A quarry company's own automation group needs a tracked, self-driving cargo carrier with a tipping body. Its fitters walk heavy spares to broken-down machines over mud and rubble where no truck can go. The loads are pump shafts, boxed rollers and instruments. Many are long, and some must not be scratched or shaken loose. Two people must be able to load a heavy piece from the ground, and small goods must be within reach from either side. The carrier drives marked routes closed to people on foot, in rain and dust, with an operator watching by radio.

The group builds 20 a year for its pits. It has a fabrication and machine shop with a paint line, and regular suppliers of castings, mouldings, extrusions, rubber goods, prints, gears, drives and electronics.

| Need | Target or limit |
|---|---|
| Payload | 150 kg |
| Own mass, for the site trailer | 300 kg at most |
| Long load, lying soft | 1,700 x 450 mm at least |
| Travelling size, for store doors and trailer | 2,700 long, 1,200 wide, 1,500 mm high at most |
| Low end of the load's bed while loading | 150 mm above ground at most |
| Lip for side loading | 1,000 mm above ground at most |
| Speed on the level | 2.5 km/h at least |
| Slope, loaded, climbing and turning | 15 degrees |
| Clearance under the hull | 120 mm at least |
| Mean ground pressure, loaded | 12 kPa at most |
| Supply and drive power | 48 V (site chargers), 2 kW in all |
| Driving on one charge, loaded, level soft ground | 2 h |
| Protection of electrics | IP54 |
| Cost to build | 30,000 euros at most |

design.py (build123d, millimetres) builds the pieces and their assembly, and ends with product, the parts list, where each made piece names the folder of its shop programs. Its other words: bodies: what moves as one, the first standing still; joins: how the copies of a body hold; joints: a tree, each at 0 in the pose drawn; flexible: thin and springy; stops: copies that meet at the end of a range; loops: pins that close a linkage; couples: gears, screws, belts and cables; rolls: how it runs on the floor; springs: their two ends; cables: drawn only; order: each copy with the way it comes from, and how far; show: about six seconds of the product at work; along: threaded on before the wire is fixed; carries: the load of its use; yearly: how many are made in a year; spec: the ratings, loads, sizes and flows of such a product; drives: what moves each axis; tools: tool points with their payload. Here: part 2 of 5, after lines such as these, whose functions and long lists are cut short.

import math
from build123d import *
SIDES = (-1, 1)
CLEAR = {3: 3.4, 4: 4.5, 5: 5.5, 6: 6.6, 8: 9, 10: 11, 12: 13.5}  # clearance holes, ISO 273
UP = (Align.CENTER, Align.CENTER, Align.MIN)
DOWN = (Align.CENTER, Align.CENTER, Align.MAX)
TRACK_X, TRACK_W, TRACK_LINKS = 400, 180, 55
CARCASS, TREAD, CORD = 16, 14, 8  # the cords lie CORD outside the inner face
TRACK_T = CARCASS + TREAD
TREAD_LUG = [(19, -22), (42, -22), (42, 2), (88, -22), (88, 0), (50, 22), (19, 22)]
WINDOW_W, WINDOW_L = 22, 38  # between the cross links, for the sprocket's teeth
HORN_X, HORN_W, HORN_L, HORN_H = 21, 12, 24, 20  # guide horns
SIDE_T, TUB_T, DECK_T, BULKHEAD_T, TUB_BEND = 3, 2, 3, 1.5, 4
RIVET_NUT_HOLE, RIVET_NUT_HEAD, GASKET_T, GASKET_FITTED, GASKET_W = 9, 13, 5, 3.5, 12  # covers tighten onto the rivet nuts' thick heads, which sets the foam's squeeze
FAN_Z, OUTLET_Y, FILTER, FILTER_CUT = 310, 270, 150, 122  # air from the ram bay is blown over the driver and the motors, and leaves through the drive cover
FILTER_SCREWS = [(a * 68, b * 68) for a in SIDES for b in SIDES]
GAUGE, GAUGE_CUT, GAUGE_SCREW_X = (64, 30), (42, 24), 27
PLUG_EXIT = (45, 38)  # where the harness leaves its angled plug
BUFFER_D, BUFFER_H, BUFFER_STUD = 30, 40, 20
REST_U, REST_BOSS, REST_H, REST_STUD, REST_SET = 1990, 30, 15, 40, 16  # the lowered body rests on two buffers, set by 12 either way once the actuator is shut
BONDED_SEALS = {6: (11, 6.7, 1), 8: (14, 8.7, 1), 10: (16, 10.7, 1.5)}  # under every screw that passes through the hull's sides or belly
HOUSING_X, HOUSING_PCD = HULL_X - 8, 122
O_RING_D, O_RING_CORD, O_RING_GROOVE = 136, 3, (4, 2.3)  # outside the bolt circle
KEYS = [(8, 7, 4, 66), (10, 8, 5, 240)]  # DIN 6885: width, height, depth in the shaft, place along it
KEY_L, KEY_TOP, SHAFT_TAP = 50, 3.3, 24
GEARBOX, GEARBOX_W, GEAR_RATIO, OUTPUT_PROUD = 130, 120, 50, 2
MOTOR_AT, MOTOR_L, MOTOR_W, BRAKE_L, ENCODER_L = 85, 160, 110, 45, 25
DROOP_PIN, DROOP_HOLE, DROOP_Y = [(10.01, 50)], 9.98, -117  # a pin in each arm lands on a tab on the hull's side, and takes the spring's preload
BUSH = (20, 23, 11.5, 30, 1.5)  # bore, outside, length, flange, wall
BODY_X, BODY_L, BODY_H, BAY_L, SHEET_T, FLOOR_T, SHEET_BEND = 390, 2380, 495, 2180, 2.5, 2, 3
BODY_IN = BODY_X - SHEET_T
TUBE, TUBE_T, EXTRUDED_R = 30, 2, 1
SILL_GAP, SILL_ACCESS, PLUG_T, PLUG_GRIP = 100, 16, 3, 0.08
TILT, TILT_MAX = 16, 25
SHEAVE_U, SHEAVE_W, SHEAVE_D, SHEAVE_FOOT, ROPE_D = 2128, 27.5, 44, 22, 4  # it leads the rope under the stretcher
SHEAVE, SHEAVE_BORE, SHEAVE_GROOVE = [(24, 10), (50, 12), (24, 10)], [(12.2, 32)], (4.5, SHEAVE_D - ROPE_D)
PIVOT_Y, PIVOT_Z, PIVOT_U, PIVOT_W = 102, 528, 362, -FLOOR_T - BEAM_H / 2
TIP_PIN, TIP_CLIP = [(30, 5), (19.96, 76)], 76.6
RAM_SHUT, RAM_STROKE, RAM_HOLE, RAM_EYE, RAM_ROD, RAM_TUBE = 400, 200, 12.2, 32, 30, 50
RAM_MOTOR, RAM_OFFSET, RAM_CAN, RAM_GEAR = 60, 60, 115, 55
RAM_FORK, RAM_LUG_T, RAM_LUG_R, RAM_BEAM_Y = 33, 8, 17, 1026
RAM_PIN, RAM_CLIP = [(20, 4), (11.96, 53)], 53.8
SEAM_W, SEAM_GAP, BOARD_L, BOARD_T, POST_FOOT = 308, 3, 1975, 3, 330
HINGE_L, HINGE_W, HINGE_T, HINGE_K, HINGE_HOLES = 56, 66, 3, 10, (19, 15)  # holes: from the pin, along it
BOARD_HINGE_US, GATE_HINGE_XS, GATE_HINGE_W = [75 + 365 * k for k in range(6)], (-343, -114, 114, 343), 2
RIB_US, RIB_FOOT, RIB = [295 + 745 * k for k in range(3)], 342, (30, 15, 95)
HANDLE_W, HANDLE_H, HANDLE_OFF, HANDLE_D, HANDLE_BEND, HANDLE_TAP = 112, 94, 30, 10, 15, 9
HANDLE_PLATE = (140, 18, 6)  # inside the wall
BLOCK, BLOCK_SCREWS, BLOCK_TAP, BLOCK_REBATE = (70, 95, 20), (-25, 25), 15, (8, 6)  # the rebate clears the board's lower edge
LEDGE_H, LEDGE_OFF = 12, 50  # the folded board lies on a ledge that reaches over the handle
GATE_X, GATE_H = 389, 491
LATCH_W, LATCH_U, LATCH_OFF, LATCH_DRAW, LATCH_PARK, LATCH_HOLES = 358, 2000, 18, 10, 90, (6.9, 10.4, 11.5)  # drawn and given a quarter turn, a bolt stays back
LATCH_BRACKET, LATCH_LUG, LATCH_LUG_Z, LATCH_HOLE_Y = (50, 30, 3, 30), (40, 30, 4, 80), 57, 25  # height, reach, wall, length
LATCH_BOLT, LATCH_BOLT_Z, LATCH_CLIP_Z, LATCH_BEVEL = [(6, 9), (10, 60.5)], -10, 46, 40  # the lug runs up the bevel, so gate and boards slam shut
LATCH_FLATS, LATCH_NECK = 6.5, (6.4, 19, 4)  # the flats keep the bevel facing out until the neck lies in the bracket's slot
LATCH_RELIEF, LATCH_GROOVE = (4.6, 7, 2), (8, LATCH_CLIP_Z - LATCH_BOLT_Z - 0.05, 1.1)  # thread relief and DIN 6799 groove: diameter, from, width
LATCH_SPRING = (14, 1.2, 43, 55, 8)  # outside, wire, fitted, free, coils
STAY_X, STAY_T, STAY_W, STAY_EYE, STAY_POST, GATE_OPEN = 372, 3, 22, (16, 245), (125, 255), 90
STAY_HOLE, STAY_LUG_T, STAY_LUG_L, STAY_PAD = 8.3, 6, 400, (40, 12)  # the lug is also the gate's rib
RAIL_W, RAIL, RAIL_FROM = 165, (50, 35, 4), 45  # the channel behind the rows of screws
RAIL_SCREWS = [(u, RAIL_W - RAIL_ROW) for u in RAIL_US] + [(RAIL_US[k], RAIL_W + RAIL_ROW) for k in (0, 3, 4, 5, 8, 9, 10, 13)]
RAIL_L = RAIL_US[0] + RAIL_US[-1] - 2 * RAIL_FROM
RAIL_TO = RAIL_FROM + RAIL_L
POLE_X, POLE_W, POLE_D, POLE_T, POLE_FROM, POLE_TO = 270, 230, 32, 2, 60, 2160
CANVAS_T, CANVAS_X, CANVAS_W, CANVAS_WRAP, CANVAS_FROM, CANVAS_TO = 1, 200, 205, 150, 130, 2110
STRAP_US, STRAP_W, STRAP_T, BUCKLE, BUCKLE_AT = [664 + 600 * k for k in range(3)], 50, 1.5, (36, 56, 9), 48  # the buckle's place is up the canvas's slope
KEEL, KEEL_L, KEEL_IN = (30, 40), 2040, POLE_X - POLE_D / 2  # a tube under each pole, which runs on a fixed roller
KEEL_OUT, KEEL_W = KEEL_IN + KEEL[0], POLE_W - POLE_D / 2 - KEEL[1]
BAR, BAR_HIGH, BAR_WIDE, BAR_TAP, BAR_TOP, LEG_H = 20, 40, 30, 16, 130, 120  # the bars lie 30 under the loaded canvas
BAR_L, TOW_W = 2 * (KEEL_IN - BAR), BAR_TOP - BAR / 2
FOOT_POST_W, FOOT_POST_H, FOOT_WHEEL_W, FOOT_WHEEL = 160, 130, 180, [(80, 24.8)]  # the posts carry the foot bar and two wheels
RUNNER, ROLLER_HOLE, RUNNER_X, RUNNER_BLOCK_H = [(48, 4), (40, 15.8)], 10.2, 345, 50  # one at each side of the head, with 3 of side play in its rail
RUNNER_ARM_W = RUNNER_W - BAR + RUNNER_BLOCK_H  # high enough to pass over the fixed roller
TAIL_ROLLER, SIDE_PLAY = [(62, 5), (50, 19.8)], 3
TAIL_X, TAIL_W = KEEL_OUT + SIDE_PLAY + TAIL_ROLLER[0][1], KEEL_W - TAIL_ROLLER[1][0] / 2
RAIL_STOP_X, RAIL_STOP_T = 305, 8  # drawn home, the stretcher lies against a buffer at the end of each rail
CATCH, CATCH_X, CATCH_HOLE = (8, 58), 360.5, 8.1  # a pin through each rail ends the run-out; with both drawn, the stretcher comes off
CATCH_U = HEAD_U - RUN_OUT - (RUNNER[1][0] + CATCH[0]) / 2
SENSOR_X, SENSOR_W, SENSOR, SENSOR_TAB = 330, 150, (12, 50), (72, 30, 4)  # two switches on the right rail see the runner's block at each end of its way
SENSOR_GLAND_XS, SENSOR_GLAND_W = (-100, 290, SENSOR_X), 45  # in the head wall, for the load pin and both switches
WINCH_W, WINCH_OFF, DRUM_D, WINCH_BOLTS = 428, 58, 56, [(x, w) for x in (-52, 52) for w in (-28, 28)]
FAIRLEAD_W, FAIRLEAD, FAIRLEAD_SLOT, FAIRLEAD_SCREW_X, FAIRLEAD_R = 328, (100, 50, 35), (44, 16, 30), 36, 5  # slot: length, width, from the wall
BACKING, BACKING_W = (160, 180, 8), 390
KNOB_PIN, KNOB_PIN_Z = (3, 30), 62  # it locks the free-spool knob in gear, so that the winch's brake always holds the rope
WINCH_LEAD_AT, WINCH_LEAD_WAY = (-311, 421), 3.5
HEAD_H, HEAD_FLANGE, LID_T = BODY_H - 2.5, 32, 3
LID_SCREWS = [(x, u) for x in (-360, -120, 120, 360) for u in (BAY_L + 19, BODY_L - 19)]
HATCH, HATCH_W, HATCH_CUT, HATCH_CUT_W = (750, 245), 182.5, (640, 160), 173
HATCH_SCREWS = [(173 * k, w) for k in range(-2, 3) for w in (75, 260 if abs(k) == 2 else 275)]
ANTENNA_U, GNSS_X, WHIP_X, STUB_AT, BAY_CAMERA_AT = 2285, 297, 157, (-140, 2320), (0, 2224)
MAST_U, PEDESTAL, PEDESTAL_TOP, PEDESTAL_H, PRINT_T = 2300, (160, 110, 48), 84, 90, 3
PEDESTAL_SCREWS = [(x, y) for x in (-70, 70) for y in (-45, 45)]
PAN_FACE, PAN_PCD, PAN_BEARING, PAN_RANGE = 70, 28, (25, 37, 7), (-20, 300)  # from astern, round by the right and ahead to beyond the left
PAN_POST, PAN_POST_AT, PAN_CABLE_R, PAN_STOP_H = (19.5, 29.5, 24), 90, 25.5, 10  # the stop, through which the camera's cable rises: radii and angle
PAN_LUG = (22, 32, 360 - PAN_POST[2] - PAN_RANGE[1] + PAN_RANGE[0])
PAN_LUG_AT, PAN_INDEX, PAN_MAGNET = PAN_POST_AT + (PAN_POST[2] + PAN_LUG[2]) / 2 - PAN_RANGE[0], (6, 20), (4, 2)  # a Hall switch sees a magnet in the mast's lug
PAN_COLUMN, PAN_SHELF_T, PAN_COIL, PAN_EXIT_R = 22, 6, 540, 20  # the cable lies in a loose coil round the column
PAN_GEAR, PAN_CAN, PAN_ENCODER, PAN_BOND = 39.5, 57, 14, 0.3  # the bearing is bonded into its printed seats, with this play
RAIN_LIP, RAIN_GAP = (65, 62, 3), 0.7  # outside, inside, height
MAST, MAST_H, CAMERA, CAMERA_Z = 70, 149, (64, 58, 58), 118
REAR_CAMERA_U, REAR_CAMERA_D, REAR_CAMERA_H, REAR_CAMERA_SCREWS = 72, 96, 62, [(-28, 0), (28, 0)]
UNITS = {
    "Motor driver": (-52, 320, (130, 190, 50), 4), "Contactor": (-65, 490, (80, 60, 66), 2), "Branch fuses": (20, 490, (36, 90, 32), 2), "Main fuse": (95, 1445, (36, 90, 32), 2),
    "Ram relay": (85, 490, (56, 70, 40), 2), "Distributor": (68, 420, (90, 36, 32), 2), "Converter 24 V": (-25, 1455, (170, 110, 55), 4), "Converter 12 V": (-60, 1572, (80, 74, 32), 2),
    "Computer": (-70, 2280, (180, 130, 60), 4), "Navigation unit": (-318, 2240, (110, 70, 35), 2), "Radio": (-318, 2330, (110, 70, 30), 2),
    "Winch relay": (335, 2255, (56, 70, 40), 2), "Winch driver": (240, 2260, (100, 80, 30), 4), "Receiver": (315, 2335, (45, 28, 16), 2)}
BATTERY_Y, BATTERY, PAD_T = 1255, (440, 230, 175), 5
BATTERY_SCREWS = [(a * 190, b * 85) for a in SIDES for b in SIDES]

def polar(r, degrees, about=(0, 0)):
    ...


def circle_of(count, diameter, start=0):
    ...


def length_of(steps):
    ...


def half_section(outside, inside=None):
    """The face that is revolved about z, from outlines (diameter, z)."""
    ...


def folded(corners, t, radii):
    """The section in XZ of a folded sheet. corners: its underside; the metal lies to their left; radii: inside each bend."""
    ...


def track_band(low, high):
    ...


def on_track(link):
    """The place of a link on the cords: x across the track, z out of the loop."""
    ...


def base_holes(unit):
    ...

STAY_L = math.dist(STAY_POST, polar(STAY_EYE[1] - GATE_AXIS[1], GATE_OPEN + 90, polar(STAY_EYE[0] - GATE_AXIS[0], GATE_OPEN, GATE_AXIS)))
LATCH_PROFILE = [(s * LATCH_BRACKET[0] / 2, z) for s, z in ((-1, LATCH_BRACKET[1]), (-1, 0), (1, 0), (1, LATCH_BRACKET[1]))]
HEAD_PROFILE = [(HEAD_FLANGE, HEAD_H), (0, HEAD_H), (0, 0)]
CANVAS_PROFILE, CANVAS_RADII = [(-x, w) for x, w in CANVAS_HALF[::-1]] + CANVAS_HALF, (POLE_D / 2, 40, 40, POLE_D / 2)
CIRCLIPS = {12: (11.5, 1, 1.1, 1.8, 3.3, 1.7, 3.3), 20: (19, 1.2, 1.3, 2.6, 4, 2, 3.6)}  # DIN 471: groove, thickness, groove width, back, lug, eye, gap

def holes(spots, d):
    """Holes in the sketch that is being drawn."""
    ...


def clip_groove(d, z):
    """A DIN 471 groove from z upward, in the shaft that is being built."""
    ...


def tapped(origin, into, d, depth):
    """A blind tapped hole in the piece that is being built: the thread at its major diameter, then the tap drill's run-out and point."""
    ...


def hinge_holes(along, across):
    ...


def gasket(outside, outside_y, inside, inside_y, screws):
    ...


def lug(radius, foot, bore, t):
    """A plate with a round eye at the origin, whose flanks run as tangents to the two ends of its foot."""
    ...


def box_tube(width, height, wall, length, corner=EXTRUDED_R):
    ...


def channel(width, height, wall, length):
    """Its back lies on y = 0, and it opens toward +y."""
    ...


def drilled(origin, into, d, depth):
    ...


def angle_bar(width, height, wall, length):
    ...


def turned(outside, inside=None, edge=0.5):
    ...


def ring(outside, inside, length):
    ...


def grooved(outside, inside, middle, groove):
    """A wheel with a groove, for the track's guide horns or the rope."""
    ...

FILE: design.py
def make_rest_boss():
    with BuildPart() as boss:
        Box(BUFFER_D, BUFFER_D, REST_BOSS, align=UP)
        Hole(8 / 2)
    return boss.part


def make_sheave_lug():
    return lug(RAM_LUG_R, [(-SHEAVE_FOOT, -SHEAVE_W), (SHEAVE_FOOT, -SHEAVE_W)], RAM_HOLE, RAM_LUG_T)


def make_sheave():
    return grooved(SHEAVE, SHEAVE_BORE, length_of(SHEAVE) / 2, SHEAVE_GROOVE)


def make_tip_pin():
    with BuildPart() as pin:
        add(turned(TIP_PIN, edge=1))
        clip_groove(20, TIP_CLIP)
    return pin.part


def make_ram_pin():
    with BuildPart() as pin:
        add(turned(RAM_PIN))
        clip_groove(12, RAM_CLIP)
    return pin.part


def head_sheet():
    """A wall of the head box with its flange for the lid; its x is the body's u."""
    with BuildPart() as sheet:
        extrude(folded(HEAD_PROFILE, SHEET_T, [SHEET_BEND]), BODY_IN, both=True)
        for x, u in LID_SCREWS[::2]:
            drilled((u - BAY_L, x, HEAD_H), (0, 0, -1), RIVET_NUT_HOLE, SHEET_T)
    return sheet.part


WINCH_SCREWS = [(x, WINCH_W + w) for x, w in WINCH_BOLTS]
FAIRLEAD_SCREWS = [(s * FAIRLEAD_SCREW_X, FAIRLEAD_W) for s in SIDES]


def make_head_wall():
    with BuildPart() as wall:
        add(head_sheet())
        with BuildSketch(Plane((0, 0, 0), x_dir=(0, -1, 0), z_dir=(-1, 0, 0))):
            for spots, d in ((WINCH_SCREWS + FAIRLEAD_SCREWS, CLEAR[8]), (HATCH_SCREWS, RIVET_NUT_HOLE), ([WINCH_LEAD_AT], 25.2), ([(x, SENSOR_GLAND_W) for x in SENSOR_GLAND_XS], 16.2)):
                with Locations(*spots):
                    Circle(d / 2)
            with Locations((0, HATCH_CUT_W)):
                RectangleRounded(*HATCH_CUT, 15)
        extrude(amount=-SHEET_T, mode=Mode.SUBTRACT)
    return wall.part


def make_nose():
    return head_sheet()


def make_winch_backing():
    with BuildPart() as plate:
        with BuildSketch():
            with Locations((0, BACKING_W)):
                RectangleRounded(*BACKING[:2], 10)
            holes(WINCH_SCREWS + FAIRLEAD_SCREWS, CLEAR[8])
        extrude(amount=BACKING[2])
    return plate.part


def make_hatch():
    with BuildPart() as hatch:
        with BuildSketch():
            with Locations((0, HATCH_W)):
                RectangleRounded(*HATCH, 6)
            holes(HATCH_SCREWS, CLEAR[6])
        extrude(amount=SHEET_T)
    return hatch.part


def make_lid():
    with BuildPart() as lid:
        with BuildSketch():
            with Locations((0, (BAY_L + BODY_L) / 2)):
                RectangleRounded(2 * BODY_X, BODY_L - BAY_L, 3)
            holes(LID_SCREWS, CLEAR[6])
            holes([(s * GNSS_X, ANTENNA_U) for s in SIDES], 16.2)  # 5/8-11 survey antenna studs
            holes([(s * WHIP_X, ANTENNA_U) for s in SIDES] + [STUB_AT, BAY_CAMERA_AT], 12.2)
            holes([(x, MAST_U + y) for x, y in PEDESTAL_SCREWS], CLEAR[4])
            holes([(0, MAST_U)], 76)
        extrude(amount=LID_T)
    return lid.part


def make_hatch_gasket():
    return gasket(HATCH, HATCH_W, HATCH_CUT, HATCH_CUT_W, HATCH_SCREWS)


def make_lid_gasket():
    middle, length = (BAY_L + BODY_L) / 2, BODY_L - BAY_L
    return gasket((2 * BODY_X, length), middle, (2 * BODY_X - 20, length - 2 * HEAD_FLANGE), middle, LID_SCREWS)


def make_fairlead():
    """Its back lies on y = 0; the rope runs through along z."""
    with BuildPart() as fairlead:
        with BuildSketch() as plan:
            Rectangle(*FAIRLEAD[:2], align=(Align.CENTER, Align.MAX))
            fillet(plan.vertices().group_by(Axis.Y)[0], FAIRLEAD_R)
            with Locations((0, -FAIRLEAD_SLOT[2])):
                SlotOverall(*FAIRLEAD_SLOT[:2], mode=Mode.SUBTRACT)
        extrude(amount=FAIRLEAD[2])
        fillet([e for face in fairlead.faces().filter_by(Axis.Z) for wire in face.inner_wires() for e in wire.edges()], FAIRLEAD_R)
        for s in SIDES:
            drilled((s * FAIRLEAD_SCREW_X, 0, FAIRLEAD[2] / 2), (0, -1, 0), CLEAR[8], FAIRLEAD[1])
    return fairlead.part


def sector(inner, outer, angle, middle):
    """A part of a ring, about the direction middle."""
    arcs = [[polar(r, middle + k * angle / 2) for k in (-1, 0, 1)] for r in (inner, outer)]
    return Face(Wire([*[Edge.make_three_point_arc(*arc) for arc in arcs], *[Edge.make_line(arcs[0][k], arcs[1][k]) for k in (0, 2)]]))


PAN_CABLE_AT, PAN_INDEX_AT, PAN_EXIT_AT = polar(PAN_CABLE_R, PAN_POST_AT), polar(PAN_CABLE_R + 1, PAN_LUG_AT), polar(PAN_EXIT_R, PAN_POST_AT + PAN_COIL)
PAN_UNDER, MAST_SHELF = RAIN_LIP[2] - 1 + RAIN_GAP, CAMERA_Z - CAMERA[2] / 2 - 1


def make_pedestal():
    length, width, straight = PEDESTAL
    seat = PEDESTAL_H - PAN_BEARING[2]
    with BuildPart() as pedestal:
        for wall, mode in ((0, Mode.ADD), (PRINT_T, Mode.SUBTRACT)):
            for z, size in ((0, (length, width)), (straight - wall / 2, (length, width)), (PEDESTAL_H - wall, (PEDESTAL_TOP + wall, PEDESTAL_TOP))):
                with BuildSketch(Plane.XY.offset(z)):
                    Rectangle(size[0] - 2 * wall, size[1] - 2 * wall)
            loft(ruled=True, mode=mode)
        with Locations(*PEDESTAL_SCREWS):
            Box(15, 15, 12, align=UP)
            Cylinder(5 / 2, 9.5, align=UP, mode=Mode.SUBTRACT)  # M4 inserts
        with Locations((0, 0, PAN_FACE)):
            Cylinder(22.5, PEDESTAL_H - PAN_FACE, align=UP)
            Hole(22.4 / 2)
            with Locations(*circle_of(4, PAN_PCD, 45)):
                Hole(CLEAR[3] / 2)
        drilled((0, 0, PAN_FACE + 3), (0, 0, 1), 34.5, PEDESTAL_H)
        drilled((0, 0, seat), (0, 0, 1), PAN_BEARING[1] + PAN_BOND, PAN_BEARING[2])
        with Locations((0, 0, PEDESTAL_H)):  # a lip that runs inside the mast's skirt keeps the rain out of it
            add(ring(*RAIN_LIP))
        extrude(Pos(0, 0, PEDESTAL_H) * sector(*PAN_POST, PAN_POST_AT), PAN_STOP_H + 1, dir=(0, 0, 1))
        drilled((*PAN_CABLE_AT, PEDESTAL_H - PRINT_T), (0, 0, 1), 5, 2 * PAN_STOP_H)  # sealed round the cable with silicone
        with Locations((*PAN_INDEX_AT, PEDESTAL_H)):
            Cylinder(PAN_INDEX[0], 12, align=DOWN)
        drilled((*PAN_INDEX_AT, PEDESTAL_H), (0, 0, -1), PAN_INDEX[0] + PAN_BOND, PAN_INDEX[1])
    return pedestal.part


def make_mast():
    """A shell that hangs from its shelf on a central column, and is open underneath."""
    with BuildPart() as mast:
        with BuildSketch():
            RectangleRounded(MAST, MAST, 3)
        extrude(amount=MAST_H)
        with Locations((0, 0, PAN_STOP_H)):
            Box(MAST - 2 * PRINT_T, MAST - 2 * PRINT_T, MAST_SHELF - PAN_SHELF_T - PAN_STOP_H, align=UP, mode=Mode.SUBTRACT)
        with Locations((0, 0, MAST_SHELF)):
            Box(MAST - 2 * PRINT_T, MAST, MAST_H, align=UP, mode=Mode.SUBTRACT)
        with BuildSketch():
            Circle(PAN_POST[1] + RAIN_GAP)
            add(sector(*PAN_LUG, PAN_LUG_AT), mode=Mode.SUBTRACT)
        extrude(amount=PAN_STOP_H, mode=Mode.SUBTRACT)
        drilled((0, 0, 0), (0, 0, 1), RAIN_LIP[0] + 2 * RAIN_GAP, PAN_UNDER)
        drilled((*PAN_INDEX_AT, PAN_UNDER), (0, 0, 1), PAN_MAGNET[0] + PAN_BOND, PAN_MAGNET[1])
        drilled((-MAST / 2, 0, CAMERA_Z), (1, 0, 0), CLEAR[5], MAST)
        drilled((*PAN_EXIT_AT, MAST_SHELF), (0, 0, -1), 5, PAN_SHELF_T)  # sealed round the cable with silicone
        Cylinder(PAN_COLUMN / 2, MAST_SHELF, align=UP)
        Cylinder(14, 2)  # it stands on the bearing's inner ring
        Cylinder((PAN_BEARING[0] - PAN_BOND) / 2, 14, align=DOWN)
        with BuildSketch():  # bore with a flat for the gear motor's 8 mm shaft
            Circle(4.1)
            with Locations((3.1, 0)):
                Rectangle(4, 10, align=(Align.MIN, Align.CENTER), mode=Mode.SUBTRACT)
        extrude(amount=-14, mode=Mode.SUBTRACT)
    return mast.part


# ======== Side boards and gate

def make_side_board():
    with BuildPart() as board:
        with BuildSketch():
            Polygon((1, SEAM_W + SEAM_GAP / 2), (BOARD_L, SEAM_W + SEAM_GAP / 2), (BOARD_L, BODY_H), (1, BODY_H), align=None)
            holes(hinge_holes(BOARD_HINGE_US, SEAM_W + HINGE_HOLES[0]), CLEAR[6])
        extrude(amount=BOARD_T)
    return board.part


RIM_L, POST_L, GATE_RAIL_L = BOARD_L - PLUG_T + SHEET_T - TUBE / 2, BODY_H - TUBE / 2 - POST_FOOT, 2 * (GATE_X - PLUG_T)


def mitred_tube(length):
    """Cut at 45 degrees through the origin; the long side is at +x."""
    with BuildPart() as tube:
        with Locations((0, 0, -TUBE / 2)):
            add(box_tube(TUBE, TUBE, TUBE_T, length + TUBE / 2))
        split(bisect_by=Plane((0, 0, 0), z_dir=(1, 0, 1)))
    return tube.part


def make_rim_tube():
    return mitred_tube(RIM_L)


def make_board_post():
    return mitred_tube(POST_L)


def make_board_rib():
    with BuildPart() as rib:
        Box(*RIB, align=UP)
    return rib.part


def make_handle():
    """Its feet stand on z = 0, and its bow rises along y."""
    half = HANDLE_W / 2
    with BuildPart() as handle:
        with BuildLine() as path:
            FilletPolyline((-half, 0, 0), (-half, 0, HANDLE_OFF), (-half, HANDLE_H, HANDLE_OFF), (half, HANDLE_H, HANDLE_OFF), (half, 0, HANDLE_OFF), (half, 0, 0), radius=HANDLE_BEND)
        with BuildSketch():
            with Locations((-half, 0)):
                Circle(HANDLE_D / 2)
        sweep(path=path.wire())
        for s in SIDES:
            tapped((s * half, 0, 0), (0, 0, 1), 6, HANDLE_TAP)
    return handle.part


def make_handle_plate():
    with BuildPart() as plate:
        with BuildSketch():
            RectangleRounded(*HANDLE_PLATE[:2], 4)
            holes([(s * HANDLE_W / 2, 0) for s in SIDES], CLEAR[6])
        extrude(amount=HANDLE_PLATE[2])
    return plate.part


def make_rest_block():
    with BuildPart() as block:
        Box(*BLOCK, align=UP)
        with Locations((0, BLOCK[1] / 2)):
            Box(BLOCK[0], LEDGE_H, LEDGE_OFF, align=(Align.CENTER, Align.MAX, Align.MIN))
            Box(BLOCK[0], *BLOCK_REBATE, align=(Align.CENTER, Align.MAX, Align.MIN), mode=Mode.SUBTRACT)
        for w in BLOCK_SCREWS:
            tapped((0, w, 0), (0, 0, 1), 5, BLOCK_TAP)
    return block.part


def make_gate():
    with BuildPart() as gate:
        with BuildSketch():
            Polygon((-GATE_X, SEAM_GAP), (GATE_X, SEAM_GAP), (GATE_X, GATE_H), (-GATE_X, GATE_H), align=None)
            holes(hinge_holes(GATE_HINGE_XS, GATE_HINGE_W + HINGE_HOLES[0]), CLEAR[6])
        extrude(amount=SHEET_T)
    return gate.part


def make_gate_rail():
    return box_tube(TUBE, TUBE, TUBE_T, GATE_RAIL_L)


def make_stay_lug():
    back, end = -STAY_EYE[0], STAY_LUG_L / 2
    return lug(12, [(back + 6, end), (back, end), (back, -end), (back + 6, -end)], STAY_HOLE, STAY_LUG_T)


def make_stay_pad():
    with BuildPart() as pad:
        Box(STAY_PAD[0], STAY_PAD[0], STAY_PAD[1], align=UP)
        Hole(6 / 2)
    return pad.part


def make_stay():
    start = math.dist(STAY_EYE, STAY_POST) - 20
    with BuildPart() as stay:
        with BuildSketch():
            with Locations((STAY_L / 2, 0)):
                SlotCenterToCenter(STAY_L, STAY_W)
            with Locations(((start + STAY_L) / 2, 0)):
                SlotCenterToCenter(STAY_L - start, STAY_HOLE, mode=Mode.SUBTRACT)
            holes([(0, 0)], STAY_HOLE)
        extrude(amount=STAY_T)
    return stay.part


def make_latch_bracket():
    """Its back lies on z = 0, and the bolt runs along x."""
    height, _, wall, length = LATCH_BRACKET
    with BuildPart() as bracket:
        extrude(folded(LATCH_PROFILE, wall, [SHEET_BEND] * 2), length / 2, both=True)
        with BuildSketch(Plane((-height / 2, 0, LATCH_OFF), x_dir=(0, 1, 0), z_dir=(1, 0, 0))):
            Circle(LATCH_HOLES[1] / 2)
            Rectangle(length, LATCH_HOLES[0], mode=Mode.INTERSECT)
        extrude(amount=wall, mode=Mode.SUBTRACT)
        drilled((height / 2, 0, LATCH_OFF), (-1, 0, 0), LATCH_HOLES[1], wall)
    return bracket.part


def make_latch_lug():
    _, _, wall, length = LATCH_LUG
    with BuildPart() as angle:
        add(angle_bar(*LATCH_LUG))
        for s in SIDES:
            drilled((0, LATCH_OFF, length / 2 + s * LATCH_HOLE_Y), (1, 0, 0), LATCH_HOLES[2], wall)
    return angle.part


def make_latch_bolt():
    """The bevel rises toward +x, and crosses the axis at the bolt's length."""
    d = LATCH_BOLT[-1][0]
    with BuildPart() as bolt:
        add(turned([*LATCH_BOLT[:-1], (d, LATCH_BOLT[-1][1] + d)]))
        split(bisect_by=Plane((0, 0, length_of(LATCH_BOLT)), z_dir=(math.tan(math.radians(LATCH_BEVEL)), 0, -1)))
        for root, z, width in (LATCH_RELIEF, LATCH_NECK, LATCH_GROOVE):
            with Locations((0, 0, z)):
                add(ring(d + 2, root, width), mode=Mode.SUBTRACT)
        with GridLocations(LATCH_FLATS + d, 0, 2, 1):
            Box(d, d, LATCH_NECK[1], align=UP, mode=Mode.SUBTRACT)
    return bolt.part


def make_latch_spring():
    return ring(LATCH_SPRING[0], LATCH_SPRING[0] - 2 * LATCH_SPRING[1], LATCH_SPRING[2])


# ======== Rails and stretcher

def make_rail():
    """Drilled alike from both ends, so that it fits either wall."""
    with BuildPart() as rail:
        add(channel(*RAIL, RAIL_L))
        for u, w in RAIL_SCREWS:
            drilled((w - RAIL_W, 0, u - RAIL_FROM), (0, 1, 0), CLEAR[6], RAIL[2])
        for z in (CATCH_U - RAIL_FROM, RAIL_TO - CATCH_U):
            drilled((-RAIL[0] / 2, BODY_IN - CATCH_X, z), (1, 0, 0), CATCH_HOLE, RAIL[0])
    return rail.part


def make_rail_stop():
    """It closes the rail's front end, and carries the buffer."""
    low, high, inner = RAIL_W - RAIL[0] / 2, RUNNER_ARM_W + BUFFER_D / 2, RAIL_STOP_X - BUFFER_D / 2
    with BuildPart() as stop:
        with BuildSketch() as plan:
            Polygon((BODY_IN, low), (BODY_IN, low + RAIL[0]), (inner + BUFFER_D, high), (inner, high), (inner, high - BUFFER_D), (BODY_IN - RAIL[1], low), align=None)
            fillet(plan.vertices().group_by(Axis.X)[0], 8)
            holes([(RAIL_STOP_X, RUNNER_ARM_W)], CLEAR[8])
        extrude(amount=RAIL_STOP_T)
    return stop.part


def make_sensor_tab():
    with BuildPart() as tab:
        with BuildSketch():
            with Locations((BODY_IN - SENSOR_X, 0)):
                RectangleRounded(*SENSOR_TAB[:2], 3, align=(Align.MAX, Align.CENTER))
            holes([(0, 0)], SENSOR[0] + 0.2)
        extrude(amount=SENSOR_TAB[2])
    return tab.part


def square_bar(length, tapped_at=None):
    """A length of bar along z, tapped M8 along x for a roller's screw."""
    with BuildPart() as bar:
        Box(BAR, BAR, length, align=UP)
        if tapped_at:
            drilled((-BAR / 2, 0, tapped_at), (1, 0, 0), 8, BAR)
    return bar.part


def make_roller_post():
    return square_bar(TAIL_W + BAR / 2, TAIL_W)


def make_foot_post():
    return square_bar(FOOT_POST_H, FOOT_WHEEL_W - FOOT_POST_W)


def make_stretcher_leg():
    return square_bar(LEG_H)


RUNNER_ARM_L = RUNNER_X - BAR - KEEL_OUT


def make_runner_arm():
    return square_bar(RUNNER_ARM_L)


def make_runner_block():
    return square_bar(RUNNER_BLOCK_H, BAR / 2)


def make_cross_bar():
    return box_tube(BAR, BAR_HIGH, TUBE_T, BAR_L)


def make_tow_bar():
    with BuildPart() as bar:
        Box(BAR_WIDE, BAR, BAR_L)
        tapped((BAR_WIDE / 2, 0, 0), (-1, 0, 0), 8, BAR_TAP)  # for the tow eye
    return bar.part


def make_keel():
    """Stitch-welded under a pole, it carries the overhang when the stretcher is run out."""
    return box_tube(*KEEL, TUBE_T, KEEL_L)


def make_pole():
    return ring(POLE_D, POLE_D - 2 * POLE_T, POLE_TO - POLE_FROM)


def bored_roller(steps):
    return turned(steps, [(ROLLER_HOLE, length_of(steps))])


def make_runner():
    return bored_roller(RUNNER)


def make_tail_roller():
    return bored_roller(TAIL_ROLLER)


def make_foot_wheel():
    return bored_roller(FOOT_WHEEL)


def make_canvas():
    with BuildPart() as canvas:
        extrude(folded(CANVAS_PROFILE, CANVAS_T, CANVAS_RADII), (CANVAS_TO - CANVAS_FROM) / 2, both=True)
    return canvas.part


# ======== Bought units

def make_track():
    with BuildPart() as lugs:
        for side, shift in ((1, 0.25), (-1, 0.75)):
            outline = Face(Wire.make_polygon([(side * x, y, 0) for x, y in TREAD_LUG]))
            block = Solid.extrude(outline, (0, 0, TRACK_T))
            add([block.moved(on_track(k + shift)) for k in range(TRACK_LINKS)])
        extrude(track_band(CORD / 2, TRACK_T), TRACK_W / 2, both=True, mode=Mode.INTERSECT)
    with BuildPart() as horn:
        with BuildSketch(Plane.YZ):
            Polygon((-HORN_L / 2, 0), (-HORN_L / 2, -CORD), (-HORN_L / 5, -CORD - HORN_H), (HORN_L / 5, -CORD - HORN_H), (HORN_L / 2, -CORD), (HORN_L / 2, 0), align=None)
        extrude(amount=HORN_W / 2, both=True)
    with BuildPart() as track:
        extrude(track_band(0, CARCASS), TRACK_W / 2, both=True)
        add(lugs.solids())
        with Locations(*[on_track(k + 0.5) * Pos(s * HORN_X, 0, 0) for k in range(TRACK_LINKS) for s in SIDES]):
            add(horn.part)
        with Locations(*[on_track(k) for k in range(TRACK_LINKS)]):
            Box(WINDOW_W, WINDOW_L, 2 * CARCASS, mode=Mode.SUBTRACT)
    return track.part


def motor_plane(x):
    """Across the motor's axis, in the gear motor's coordinates: z is the output axis, from the mounting face outward."""
    return Plane((x, 0, -GEARBOX_W / 2), x_dir=(0, 1, 0), z_dir=(1, 0, 0))


def make_gearbox_case():
    with BuildPart() as case:
        Box(GEARBOX, GEARBOX, GEARBOX_W, align=DOWN)
        fillet(case.edges().filter_by(Axis.Z), 14)
        with Locations(motor_plane(GEARBOX / 2)):
            Cylinder(48, MOTOR_AT - GEARBOX / 2, align=UP)
        with Locations(motor_plane(0)):
            Cylinder(7.1, MOTOR_AT, align=UP, mode=Mode.SUBTRACT)
        Hole(45.2 / 2)
        Hole(90 / 2, 5.5)
        with Locations(*circle_of(4, HOUSING_PCD, 45)):
            Hole(10 / 2, 18)
    return case.part


def make_gearbox_output():
    with BuildPart() as sleeve:
        with Locations((0, 0, -6)):
            Cylinder(45 / 2, GEARBOX_W + OUTPUT_PROUD - 6, align=DOWN)
            Hole(30 / 2)
            Box(30 / 2 + KEY_TOP, KEYS[0][0], 2 * GEARBOX_W, align=(Align.MIN, Align.CENTER, Align.MAX), mode=Mode.SUBTRACT)
    return sleeve.part


def make_motor_stator():
    with BuildPart() as stator:
        with BuildSketch(motor_plane(MOTOR_AT)) as section:
            Rectangle(MOTOR_W, MOTOR_W)
            chamfer(section.vertices(), 16)
        extrude(amount=MOTOR_L)
        with Locations(motor_plane(MOTOR_AT)):
            Cylinder(7.1, MOTOR_L, align=UP, mode=Mode.SUBTRACT)
        with Locations(motor_plane(MOTOR_AT + MOTOR_L / 2)):
            Cylinder(31, MOTOR_L - 40, mode=Mode.SUBTRACT)
        with Locations(motor_plane(MOTOR_AT + MOTOR_L - 30) * Pos(0, -MOTOR_W / 2, 0)):
            Box(36, 12, 36)  # plug for the phases
    return stator.part


def make_motor_rotor():
    with BuildPart() as rotor:
        with Locations(motor_plane(22.8)):
            Cylinder(7, MOTOR_AT + MOTOR_L + BRAKE_L + ENCODER_L - 27, align=UP)
        with Locations(motor_plane(MOTOR_AT + MOTOR_L / 2)):
            Cylinder(30, MOTOR_L - 41)
        with Locations(motor_plane(MOTOR_AT + MOTOR_L + 8)):
            Cylinder(34, 6)  # brake disc
    return rotor.part

def make_motor_brake():
    with BuildPart() as brake:
        with Locations(motor_plane(MOTOR_AT + MOTOR_L)):
            Cylinder(47, BRAKE_L, align=UP)
            Cylinder(35, 11.2, align=UP, mode=Mode.SUBTRACT)
            Cylinder(7.5, BRAKE_L, align=UP, mode=Mode.SUBTRACT)
        with Locations(motor_plane(MOTOR_AT + MOTOR_L + 18) * Pos(0, -45, 0)):
            Box(20, 14, 12, align=(Align.CENTER, Align.MAX, Align.CENTER))  # hand release for towing, with its screw-in lever off
    return brake.part


def make_motor_encoder():
    with BuildPart() as encoder:
        with Locations(motor_plane(MOTOR_AT + MOTOR_L + BRAKE_L)):
            Cylinder(29, ENCODER_L, align=UP)
            Cylinder(7.1, ENCODER_L - 3, align=UP, mode=Mode.SUBTRACT)
    return encoder.part


RAM_LOW = RAM_EYE / 2 + 4


def make_actuator_housing():
    top = RAM_SHUT - RAM_ROD / 2 - RAM_HOLE / 2 - 4
    with BuildPart() as housing:
        with BuildSketch(Plane.XY.offset(RAM_LOW)):
            with Locations((-RAM_OFFSET / 2, 0)):
                SlotCenterToCenter(RAM_OFFSET, RAM_MOTOR + 6)
        extrude(amount=RAM_GEAR)
        fillet(housing.edges().group_by(Axis.Z)[0] + housing.edges().group_by(Axis.Z)[-1], 2.5)
        Box(RAM_EYE, RAM_EYE, RAM_LOW + 2, align=UP)
        Cylinder(RAM_EYE / 2, RAM_EYE, rotation=(90, 0, 0))
        Cylinder(RAM_HOLE / 2, RAM_EYE, rotation=(90, 0, 0), mode=Mode.SUBTRACT)
        with Locations((-RAM_OFFSET * 0.9, 0, RAM_LOW - 5)):
            Cylinder(5, 12)  # cable gland
        with Locations((0, 0, top)):
            Cylinder(RAM_TUBE / 2, top - RAM_LOW - RAM_GEAR, align=DOWN)
            Cylinder(RAM_TUBE / 2 + 1.5, 14, align=DOWN)  # end cap with the wiper
        drilled((0, 0, RAM_LOW + RAM_GEAR - 2), (0, 0, 1), RAM_ROD + 0.3, RAM_SHUT)
    return housing.part


def make_actuator_motor():
    with BuildPart() as motor:
        with Locations((-RAM_OFFSET, 0, RAM_LOW + RAM_GEAR)):
            Cylinder(RAM_MOTOR / 2 - 2, RAM_CAN, align=UP)
        fillet(motor.edges().group_by(Axis.Z)[-1], 3)
    return motor.part


def make_actuator_rod():
    with BuildPart() as rod:
        with Locations((0, 0, RAM_SHUT + RAM_ROD / 2)):
            Cylinder(RAM_ROD / 2, RAM_SHUT + RAM_ROD / 2 - RAM_LOW - RAM_GEAR, align=DOWN)
        chamfer(rod.edges().group_by(Axis.Z)[-1], 2)
        drilled((0, -RAM_ROD, RAM_SHUT), (0, 1, 0), RAM_HOLE, 2 * RAM_ROD)
    return rod.part


def make_winch_frame():
    """z is the drum's axis, with the motor at -z; the feet stand at x = WINCH_OFF."""
    with BuildPart() as frame:
        revolve(half_section([(60, -84), (88, -80), (88, -44)]), Axis.Z)  # planetary gearbox
        revolve(half_section([(84, 44), (84, 56), (30, 56), (30, 64), (38, 66), (38, 76), (30, 79)]), Axis.Z)  # end bearing and free-spool knob
        drilled((-15, 0, KNOB_PIN_Z), (1, 0, 0), *KNOB_PIN)
        with Locations(*[(0, 0, z) for z, _ in WINCH_BOLTS[::2]]):
            Box(WINCH_OFF, 76, 16, align=(Align.MIN, Align.CENTER, Align.CENTER))
        with Locations((WINCH_OFF, 0, 0)):
            Box(4, 76, 100, align=(Align.MAX, Align.CENTER, Align.CENTER))
        with Locations(polar(42, 125), polar(42, 235)):
            Cylinder(2, 90)  # tie rods
        Cylinder(8.1, 100, mode=Mode.SUBTRACT)
        for z, y in WINCH_BOLTS:
            drilled((WINCH_OFF, y, z), (-1, 0, 0), 8, 18)
    return frame.part


def make_winch_motor():
    with BuildPart() as motor:
        revolve(half_section([(30, -207), (66, -203), (78, -192), (78, -184), (75, -184), (75, -104), (80, -104), (80, -84)]), Axis.Z)
        with Locations(*[Plane((x, 30, -192), z_dir=(0, 1, 0)) for x in (-12, 12)]):
            Cylinder(4, 18, align=UP)  # terminals
    return motor.part


def make_winch_drum():
    with BuildPart() as drum:
        wound = [(DRUM_D + 2 * (k % 2), -40 + 2.5 * k) for k in range(33)]  # the rope that is wound on it
        revolve(half_section([(16, -49.8), (16, -43.5), (78, -43.5), (78, -40), *wound, (78, 40), (78, 43.5), (16, 43.5), (16, 49.8)]), Axis.Z)
    return drum.part


def hinge_leaf(side, knuckles):
    """The leaves' backs lie on z = 0, and the pin runs along y."""
    pitch = HINGE_L / 5
    with BuildPart() as leaf:
        with Locations((side * (HINGE_W + HINGE_K + 1) / 4, 0)):
            Box((HINGE_W - HINGE_K - 1) / 2, HINGE_L, HINGE_T, align=UP)
        fillet(leaf.edges().filter_by(Axis.Z).group_by(Axis.X)[-1 if side > 0 else 0], 4)
        for k in knuckles:
            wide = pitch - 0.3 * (k % 2)
            with Locations((side * (HINGE_K / 4 + 0.5), (k - 2) * pitch, 0)):
                Box(HINGE_K / 2 + 1, wide, HINGE_T, align=UP)
            with Locations((0, (k - 2) * pitch, HINGE_K / 2)):
                Cylinder(HINGE_K / 2 - 0.1, wide, rotation=(90, 0, 0))
        with Locations((0, 0, HINGE_K / 2)):
            Cylinder(2.5 if side < 0 else 2.55, HINGE_L, rotation=(90, 0, 0), mode=Mode.ADD if side < 0 else Mode.SUBTRACT)
        with Locations(*[(side * HINGE_HOLES[0], s * HINGE_HOLES[1]) for s in SIDES]):
            Hole(CLEAR[6] / 2)
    return leaf.part


def make_fixed_leaf():
    return hinge_leaf(-1, (0, 2, 4))


def make_moving_leaf():
    return hinge_leaf(1, (1, 3))


def make_unit(name):
    """A cased electrical unit, with tapped holes in its base, a terminal strip along its front, and fins if it sheds heat."""
    length, width, height = UNITS[name][2]
    with BuildPart() as unit:
        Box(length, width, height - 6, align=UP)
        fillet(unit.edges().filter_by(Axis.Z), 3)
        with Locations((0, width / 2 - 9, height - 6)):
            Box(length - 10, 12, 6, align=UP)
        if UNITS[name][3] == 4:
            with Locations((0, -12, height - 6)), GridLocations(12, 0, length // 12 - 1, 1):
                Box(3, width - 34, 6, align=UP)
        for x, y in base_holes(name):
            drilled((x, y, 0), (0, 0, 1), 4, 8)
    return unit.part


def make_battery():
    with BuildPart() as battery:
        Box(*BATTERY, align=UP)
        fillet(battery.edges().filter_by(Axis.Z), 8)
        with Locations((0, 0, BATTERY[2])):
            with Locations((90, -80), (130, -80), (150, 80)):
                Cylinder(11, 16, align=UP)  # plus, minus and charging plug
            with GridLocations(380, 0, 2, 1):
                Box(16, 110, 24, align=UP)  # handles
                Box(16, 90, 16, align=UP, mode=Mode.SUBTRACT)
        for x, y in BATTERY_SCREWS:
            drilled((x, y, 0), (0, 0, 1), 8, 16)
    return battery.part


def lathe_shape(outside, inside=None):
    with BuildPart() as shape:
        revolve(half_section(outside, inside), Axis.Z)
    return shape.part


def make_stop_body():
    return lathe_shape([(16, -9.5), (16, 0), (20, 0), (20, 4), (18, 5)], [(0, -9.5), (0, 0), (13.4, 0), (13.4, 5)])


def make_stop_head():
    with BuildPart() as head:
        revolve(half_section([(13.1, 4.2), (13.1, 13), (30, 13), (30, 27)]), Axis.Z)
        fillet(head.edges().group_by(Axis.Z)[-1], 7)
    return head.part


def make_stop_nut():
    with BuildPart() as piece:
        with Locations((0, 0, -TUB_T)):
            Cylinder(20 / 2, 4, align=DOWN)
            with PolarLocations(20 / 2, 12):
                Hole(1)
            Hole(16 / 2)
    return piece.part


def make_stop_contacts():
    with BuildPart() as contacts:
        with Locations((0, 0, -9.5)):
            Box(20, 20, 6, align=DOWN)
            Box(17.3, 17.8, 18.5, align=DOWN)
        with Locations((0, 0, -28)), GridLocations(8.8, 13.3, 2, 2):
            Box(2.8, 0.5, 6, align=DOWN)
    return contacts.part


def make_isolator_body():
    with BuildPart() as body:
        revolve(half_section([(44, -48), (50, -44), (50, -TUB_T), (22, -TUB_T), (22, 10)]), Axis.Z)
        with Locations((0, 0, 10)):
            Box(8, 8, 18, align=UP)  # square spindle
        drilled((0, 0, 28), (0, 0, -1), 4, 9)
    return body.part


def make_isolator_knob():
    with BuildPart() as knob:
        revolve(half_section([(36, 10), (42, 12), (42, 20), (38, 22)]), Axis.Z)
        with Locations((0, 0, 22)):
            Box(14, 36, 10, align=UP)
        fillet(knob.edges().group_by(Axis.Z)[-1], 3)
        Box(8.1, 8.1, 28, align=UP, mode=Mode.SUBTRACT)
        drilled((0, 0, 0), (0, 0, 1), CLEAR[4], 32)
        drilled((0, 0, 30), (0, 0, 1), 8, 2)
    return knob.part


def make_gauge_case():
    with BuildPart() as case:
        with BuildSketch():
            RectangleRounded(*GAUGE, 3)
            holes([(s * GAUGE_SCREW_X, 0) for s in SIDES], CLEAR[4])
        extrude(amount=4)
        with BuildSketch():
            RectangleRounded(*GAUGE_CUT, 2)
        extrude(amount=-20)
        with Locations((0, 0, 4)):
            Box(38, 20, 1, align=DOWN, mode=Mode.SUBTRACT)
    return case.part


def make_gauge_screen():
    with BuildPart() as screen:
        with Locations((0, 0, 4)):
            Box(38, 20, 1, align=DOWN)
    return screen.part


def make_service_socket():
    return lathe_shape([(16, -15), (16, 0), (20, 0), (20, 4), (15, 4), (15, 8)], [(0, -15), (0, 1), (12, 1), (12, 8)])


def make_charging_socket():
    return lathe_shape([(25, -22), (25, 0), (36, 0), (36, 4), (31, 4), (31, 18), (27, 20)])


def gland(d, across, high, cable, ways=(0,)):
    """As tightened onto its cables."""
    with BuildPart() as piece:
        revolve(half_section([(d, -10), (d, 0), (across - 1, 0), (across - 1, high - 8), (across - 9, high)]), Axis.Z)
        extrude(hexagon(across), 7)
        with Locations(*[(x, 0) for x in ways]):
            Hole(cable / 2 + 0.1)
    return piece.part


def make_vent():
    return lathe_shape([(12, -10), (12, 0), (17, 0), (17, 6), (15, 7)])


def make_harness_socket():
    return lathe_shape([(25, -22), (25, 0), (36, 0), (36, 4), (26, 4), (26, 18)])


def make_harness_plug():
    """It stands on the socket's flange; the cable leaves along x."""
    with BuildPart() as plug:
        revolve(half_section([(36, 4), (36, 24), (26, 26), (26, 48), (20, 51)], [(26, 4), (26, 20), (0, 20), (0, 51)]), Axis.Z)
        with Locations(Plane((0, 0, PLUG_EXIT[1]), z_dir=(1, 0, 0))):
            Cylinder(11, PLUG_EXIT[0], align=UP)
    return plug.part


def make_filter_fan():
    """The panel lies below z = 0, and the fan hangs through it. The filter mat closes the louvres."""
    with BuildPart() as fan:
        with BuildSketch():
            RectangleRounded(FILTER, FILTER, 5)
        extrude(amount=22)
        with Locations((0, 0, 22)), GridLocations(0, 15, 1, 8):
            Box(FILTER_CUT, 9, 10, align=DOWN, mode=Mode.SUBTRACT)
        with BuildSketch():
            RectangleRounded(FILTER_CUT - 2, FILTER_CUT - 2, 4)
        extrude(amount=-38)
        with BuildSketch(Plane.XY.offset(-38)):  # the finger guard
            for r in range(28, 57, 7):
                for k in range(4):
                    add(sector(r - 2.5, r + 2.5, 80, 90 * k))
        extrude(amount=36, mode=Mode.SUBTRACT)
        for x, y in FILTER_SCREWS:
            drilled((x, y, 0), (0, 0, 1), 4, 8)
    return fan.part


def make_outlet_hood():
    with BuildPart() as hood:
        for z, side, height in ((0, FILTER, 10), (10, FILTER - 20, 18), (28, FILTER + 10, 10)):
            with BuildSketch(Plane.XY.offset(z)):
                RectangleRounded(side, side, 5)
            extrude(amount=height)
        chamfer(hood.edges().group_by(Axis.Z)[-1], 4)
        Box(FILTER_CUT - 12, FILTER_CUT - 12, 26, align=UP, mode=Mode.SUBTRACT)
        with Locations((0, 0, 20)), PolarLocations((FILTER - 20) / 2, 4):
            Box(10, FILTER_CUT - 12, 12, mode=Mode.SUBTRACT)  # down to the filter mat
        for x, y in FILTER_SCREWS:
            drilled((x, y, 0), (0, 0, 1), 4, 8)
    return hood.part


def make_load_pin():
    """Its head rests on the floor, which keeps the gauges in line with the rope."""
    with BuildPart() as pin:
        add(make_ram_pin())
        with Locations((0, 10, RAM_PIN[0][1])):
            Box(20, SHEAVE_W + 9.8, 12, align=(Align.CENTER, Align.MAX, Align.MAX))
    return pin.part


def make_end_switch():
    return lathe_shape([(10, -SENSOR[1]), (SENSOR[0], 1 - SENSOR[1]), (SENSOR[0], -5), (10.5, -5), (10.5, 0)])


def make_index_switch():
    return lathe_shape([(PAN_INDEX[0], -PAN_INDEX[1]), (PAN_INDEX[0], 0)])


def make_strap():
    """It lies on the canvas from hem to hem, with its spare length folded up beside the buckle."""
    with BuildPart() as strap:
        extrude(folded(CANVAS_PROFILE, CANVAS_T + STRAP_T, [r - STRAP_T * (k in (1, 2)) for k, r in enumerate(CANVAS_RADII)]), STRAP_W / 2, both=True)
        add(make_canvas(), mode=Mode.SUBTRACT)
        with Locations((20 - CANVAS_X, 0, CANVAS_W + CANVAS_T + STRAP_T)):
            Box(200, STRAP_W, 3 * STRAP_T, align=(Align.MIN, Align.CENTER, Align.MIN))
    return strap.part


def make_buckle():
    with BuildPart() as buckle:
        with BuildSketch():
            RectangleRounded(*BUCKLE[:2], 4)
        extrude(amount=BUCKLE[2] - 2)
        Box(BUCKLE[0] - 12, BUCKLE[1] - 14, BUCKLE[2], align=UP)  # the flap that is lifted to let go
    return buckle.part


def make_gnss_antenna():
    with BuildPart() as antenna:
        with BuildSketch(Plane.XZ):
            with BuildLine():
                Polyline((0, 42), (0, -18), (15.875 / 2, -18), (15.875 / 2, 0), (30, 0), (70, 8), (75, 13), (75, 17))
                ThreePointArc((75, 17), (40, 35.5), (0, 42))
            make_face()
        revolve(axis=Axis.Z)
    return antenna.part


def make_whip():
    return lathe_shape([(12, -14), (12, 0), (22, 0), (22, 8), (14, 22), (12, 60), (8, 287), (5, 290)])


def make_stub_aerial():
    return lathe_shape([(12, -14), (12, 0), (22, 0), (22, 10), (18, 16), (17, 126), (12, 130)])


def make_bay_camera_post():
    return lathe_shape([(12, -14), (12, 0), (22, 0), (22, 26)])


def make_bay_camera():
    with BuildPart() as camera:
        axis = Plane((-12, 0, 43), z_dir=(1, 0, -0.1))
        revolve(axis * half_section([(26, 0), (36, 5), (36, 55), (30, 100), (16, 112), (14, 160)]), Axis(axis.origin, axis.z_dir))
        Cylinder(11, 26, align=UP, mode=Mode.SUBTRACT)
    return camera.part


def make_mast_camera():
    with BuildPart() as camera:
        Box(*CAMERA)
        fillet(camera.edges().filter_by(Axis.X), 5)
        with Locations(Plane((0, -CAMERA[1] / 2, 0), z_dir=(0, -1, 0))):
            Cylinder(17, 5, align=UP)
        drilled((0, -CAMERA[1] / 2 - 5, 0), (0, 1, 0), 26, 3)
        for s in SIDES:
            drilled((s * CAMERA[0] / 2, 0, 0), (-s, 0, 0), 5, 12)
    return camera.part


def make_rear_camera():
    with BuildPart() as camera:
        Cylinder(REAR_CAMERA_D / 2, REAR_CAMERA_H, align=UP)
        with Locations((0, 0, REAR_CAMERA_H)):
            Sphere(REAR_CAMERA_D / 2 - 6)
        for x, y in REAR_CAMERA_SCREWS:
            drilled((x, y, 0), (0, 0, 1), 4, 8)
    return camera.part


def make_pan_gearbox():
    with BuildPart() as gearbox:
        Cylinder(36 / 2, PAN_GEAR, align=DOWN)
        chamfer(gearbox.edges(), 0.4)
        Cylinder(22 / 2, 2.5, align=UP)
        Cylinder(8.2 / 2, 14, mode=Mode.SUBTRACT)
        with Locations(*circle_of(4, PAN_PCD, 45)):
            Hole(3 / 2, 7)
    return gearbox.part


def make_pan_motor():
    with BuildPart() as motor:
        with Locations((0, 0, -PAN_GEAR)):
            Cylinder(35.8 / 2, PAN_CAN, align=DOWN)
        fillet(motor.edges().group_by(Axis.Z)[0], 1)
        with Locations((0, 0, -PAN_GEAR - PAN_CAN)):
            Cylinder(32.2 / 2, PAN_ENCODER, align=DOWN)
        with Locations((0, -7.2, 0.5 - PAN_GEAR - PAN_CAN - PAN_ENCODER)):
            Box(15, 5, 5, align=DOWN)  # six-way plug
    return motor.part


def make_pan_shaft():
    with BuildPart() as shaft:
        with Locations((0, 0, -7)):
            Cylinder(4, 27, align=UP)
        chamfer(shaft.edges().group_by(Axis.Z)[-1], 0.4)
        with Locations((3, 0, 5)):
            Box(2, 8, 15, align=(Align.MIN, Align.CENTER, Align.MIN), mode=Mode.SUBTRACT)
    return shaft.part


# ======== Standard parts

SOCKETS = {3: 2.5, 4: 3, 5: 4, 6: 5, 8: 6, 10: 8}
CAP_HEADS = {3: 5.5, 4: 7, 5: 8.5, 6: 10, 8: 13, 10: 16}
BUTTON_HEADS = {4: (7.6, 2.2, 2.5), 5: (9.5, 2.75, 3), 6: (10.5, 3.3, 4), 8: (14, 4.4, 5)}
LOCK_NUTS = {4: (7, 3.2, 5), 6: (10, 5.2, 7), 8: (13, 6.8, 9.2)}
EYE_BOLTS = {8: (13, 20, 6, 20), 10: (17, 25, 8, 25)}  # DIN 580: thread's length, collar, its height, eye
HEX_HEADS = {10: (16, 6.4), 12: (18, 7.5)}
SHOULDERS = {8: (6, 11, 13, 5.5), 10: (8, 13, 16, 7)}  # thread, its length, head diameter, head height


def hexagon(across, z=0):
    return Pos(0, 0, z) * Face(Wire.make_polygon(circle_of(6, across / math.cos(math.radians(30)))))


def cap_screw(d, length):
    with BuildPart() as screw:
        revolve(half_section([(d - 1, -length), (d, 0.5 - length), (d, 0), (CAP_HEADS[d], 0), (CAP_HEADS[d], 0.9 * d), (CAP_HEADS[d] - 0.2 * d, d)]), Axis.Z)
        extrude(hexagon(SOCKETS[d], d), -0.55 * d, mode=Mode.SUBTRACT)
    return screw.part


def button_screw(d, length):
    head, high, key = BUTTON_HEADS[d]
    with BuildPart() as screw:
        revolve(half_section([(d - 1, -length), (d, 0.5 - length), (d, 0), (head, 0), (head, 0.15 * high), (0.85 * head, 0.55 * high), (0.5 * head, high)]), Axis.Z)
        extrude(hexagon(key, high), -0.6 * high, mode=Mode.SUBTRACT)
    return screw.part


def hex_bolt(d, length):
    with BuildPart() as bolt:
        revolve(half_section([(d - 1.2, -length), (d, 0.6 - length), (d, 0)]), Axis.Z)
        extrude(hexagon(HEX_HEADS[d][0]), HEX_HEADS[d][1])
    return bolt.part


def shoulder_screw(d, length):
    """Its shoulder seats on z = 0."""
    thread, reach, head, high = SHOULDERS[d]
    with BuildPart() as screw:
        revolve(half_section([(thread, -reach), (thread, 0), (d, 0), (d, length), (head, length), (head, length + high)]), Axis.Z)
        extrude(hexagon(d / 2, length + high), -0.6 * high, mode=Mode.SUBTRACT)
    return screw.part


def nut(d, across, high):
    with BuildPart() as piece:
        extrude(hexagon(across), high)
        Hole(d / 2)
    return piece.part


def lock_nut(d):
    across, hexagon_high, high = LOCK_NUTS[d]
    with BuildPart() as piece:
        extrude(hexagon(across), hexagon_high)
        revolve(half_section([(0.94 * across, hexagon_high), (0.8 * across, high)]), Axis.Z)
        Hole(d / 2)
    return piece.part


def make_rivet_nut():
    return lathe_shape([(8, -18), (RIVET_NUT_HOLE, -17.5), (RIVET_NUT_HOLE, 0), (RIVET_NUT_HEAD, 0), (RIVET_NUT_HEAD, GASKET_FITTED)],
                       [(0, -18), (0, -15.5), (6, -15.5), (6, -5), (7.2, -5), (7.2, GASKET_FITTED)])


def clinch_nut(d, shank, body, high):
    return lathe_shape([(shank, -0.9), (shank, 0), (body, 0), (body, high)], [(d, -0.9), (d, high)])


def make_insert():
    return lathe_shape([(5, -8), (5, 0)], [(4, -8), (4, 0)])


def inner_ring(bore, outside, width):
    return turned([(bore + 0.32 * (outside - bore), width)], [(bore, width)], 0.3)


def outer_ring(bore, outside, width):
    return turned([(outside, width)], [(bore + 0.32 * (outside - bore) + 0.1, width)], 0.3)


def make_bush():
    bore, outside, length, flange, wall = BUSH
    return lathe_shape([(outside - 0.5, wall - length), (outside, wall - length + 0.6), (outside, 0), (flange, 0), (flange, wall)], [(bore, wall - length), (bore, wall)])


def circlip(d):
    groove, t, _, back, ear, eye, gap = CIRCLIPS[d]
    inner, across = groove / 2, gap / 2 + eye
    with BuildPart() as clip:
        with BuildSketch() as plan:
            with Locations((0, 0.2 * back)):
                Circle(inner + 0.8 * back)
            with Locations(*[(s * across, -0.6 * inner) for s in SIDES]):
                Rectangle(2 * eye, inner + ear, align=(Align.CENTER, Align.MAX))
            Circle(inner + ear, mode=Mode.INTERSECT)
            Circle(inner, mode=Mode.SUBTRACT)
            Rectangle(gap, inner + 2 * ear, align=(Align.CENTER, Align.MAX), mode=Mode.SUBTRACT)
            fillet(plan.vertices(), 0.15 * back)
            holes([(s * across, -math.sqrt((inner + ear - eye) ** 2 - across**2)) for s in SIDES], eye)
        extrude(amount=t)
    return clip.part


def make_e_clip():
    with BuildPart() as clip:
        add(ring(16, 8, 1))
        Box(10, 6.5, 1, align=(Align.MIN, Align.CENTER, Align.MIN), mode=Mode.SUBTRACT)
    return clip.part


def key(width, height):
    with BuildPart() as piece:
        with BuildSketch():
            SlotOverall(KEY_L, width)
        extrude(amount=height)
    return piece.part


def make_shaft_seal():
    return lathe_shape([(72, 0), (72, 8)], [(50, 0), (50, 1), (54, 2), (50, 5.5), (53, 7), (57, 7), (58, 2), (68, 2), (68, 8)])


def make_o_ring():
    with BuildPart() as piece:
        Torus((O_RING_D + O_RING_CORD) / 2, O_RING_CORD / 2)
    return piece.part


def rubber_buffer(height, stud):
    return lathe_shape([(8, -stud), (8, 0), (BUFFER_D, 0), (BUFFER_D, height - 2), (BUFFER_D - 4, height)])


def make_droop_pin():
    with BuildPart() as pin:
        add(turned(DROOP_PIN, edge=1))
        drilled((0, 0, length_of(DROOP_PIN)), (0, 0, -1), 6, 12)  # for the extractor
    return pin.part


def make_catch_pin():
    d, length = CATCH
    with BuildPart() as pin:
        revolve(half_section([(d - 2.4, -length), (d, 1.2 - length), (d, 0), (12, 0), (12, 2.5), (d, 2.5), (d, 21)]), Axis.Z)
        with BuildSketch(Plane.XY.offset(2.5)):
            SlotOverall(40, 15)
        extrude(amount=15)
    return pin.part


def make_ball_knob():
    with BuildPart() as knob:
        with Locations((0, 0, 10)):
            Sphere(12.5)
        split(bisect_by=Plane.XY)
        drilled((0, 0, 0), (0, 0, 1), 6, 11)
    return knob.part


def tube_plug(width, height):
    with BuildPart() as plug:
        Box(width, height, PLUG_T, align=UP)
        chamfer(plug.edges().group_by(Axis.Z)[-1], 1)
        Box(width - 2 * TUBE_T + PLUG_GRIP, height - 2 * TUBE_T + PLUG_GRIP, 12, align=DOWN)
    return plug.part


def make_pole_plug():
    return lathe_shape([(POLE_D - 2 * POLE_T + PLUG_GRIP, -15), (POLE_D - 2 * POLE_T + PLUG_GRIP, 0), (POLE_D, 0), (POLE_D, 5), (POLE_D - 10, 10)])


def eye_bolt(d):
    length, collar, high, inner = EYE_BOLTS[d]
    with BuildPart() as eye:
        revolve(half_section([(d, -length), (d, 0), (collar, 0), (collar, high), (collar / 2, 1.5 * high)]), Axis.Z)
        with Locations((0, 0, inner - 1)):
            Torus((inner + d) / 2, d / 2, rotation=(90, 0, 0))
    return eye.part


# ======== Where each copy stands

PLACES = {}
X, Y, Z = Vector(1, 0, 0), Vector(0, 1, 0), Vector(0, 0, 1)
BODY = Pos(0, PIVOT_Y, PIVOT_Z) * Rot(TILT, 0, 0) * Pos(0, -PIVOT_U, -PIVOT_W)
U, W = Plane(BODY).y_dir, Plane(BODY).z_dir
HAND = {-1: "left", 1: "right"}
FLIP = Rot(180, 0, 0)
bodies, joins, joints, stops, couples, springs, loops, order = {"hull": []}, [], [], [], [], [], [], []


def place(piece, body, *spots):
    """Books copies of a piece on a body, and gives their names."""
    known = PLACES.setdefault(piece, [])
    names = [f"{piece}-{len(known) + k + 1}" for k in range(len(spots))]
    known += spots
    bodies.setdefault(body, []).extend(names)
    return names


def spot_of(name):
    piece, _, number = name.rpartition("-")
    return PLACES[piece][int(number) - 1]


def copies(piece, shape):
    return [spot * shape for spot in PLACES[piece]]


def at(origin, z=Z, x=None):
    return Plane(origin, x_dir=x, z_dir=z).location


def outward(s, x, y, z):
    """On side s, with its z pointing away from the robot's middle."""
    return at((s * x, y, z), s * X, Y)


def inward(s, x, y, z):
    return at((s * x, y, z), -s * X, Y)


def upright(s, x, t):
    """A plate drawn in side view, from x to x + t on side s."""
    return at((x if s > 0 else -x - t, 0, 0), X, Y)


def facing_rear(x, y, z):
    return at((x, y, z), -Y, X)


def xyz(vector):
    return [round(v, 5) for v in vector]


def in_body(x, u, w):
    return (BODY * Pos(x, u, w)).position


def join(kind, firsts, seconds):
    joins.extend([a, b, kind] for a in firsts for b in seconds)


def joint(name, kind, on, where, axis, **more):
    joints.append({"name": name, "type": kind, "on": on, "moves": name, "at": xyz(where), "axis": xyz(axis), **more})


def stop(name, value, first, second):
    stops.append({"joint": name, "at": value, "between": [first, second]})


def put(names, way, travel=100, **more):
    return [{"put": list(names), "from": xyz(way), "travel": travel, **more}]


def led(names, *moves):
    """Several straight moves, from its place outward."""
    return [{"put": list(names), "path": [xyz(move) for move in moves]}]


def axial(names, travel=50, sign=1):
    """Screws, nuts and the like go in along their own axes."""
    ways = {}
    for name in names:
        ways.setdefault(tuple(xyz(Plane(spot_of(name)).z_dir * sign)), []).append(name)
    return [step for way, same in ways.items() for step in put(same, way, travel)]


def sealed(d, screw, length, spots):
    """Screws through the hull, each with a bonded seal under its head: the seals' names and the screws'."""
    return place(f"Bonded seal M{d}", "hull", *spots), place(f"{screw} M{d}x{length}", "hull", *[spot * Pos(0, 0, BONDED_SEALS[d][2]) for spot in spots])


def rivet_nuts(body, sheet, spots):
    nuts = place("Rivet nut", body, *spots)
    join("crimp", nuts, sheet)  # set from outside, by folding their necks
    return axial(nuts, 25)


def group(name, steps, way, travel=200, **more):
    return [{"group": name, "steps": steps}, *put([f"@{name}"], way, travel, **more)]
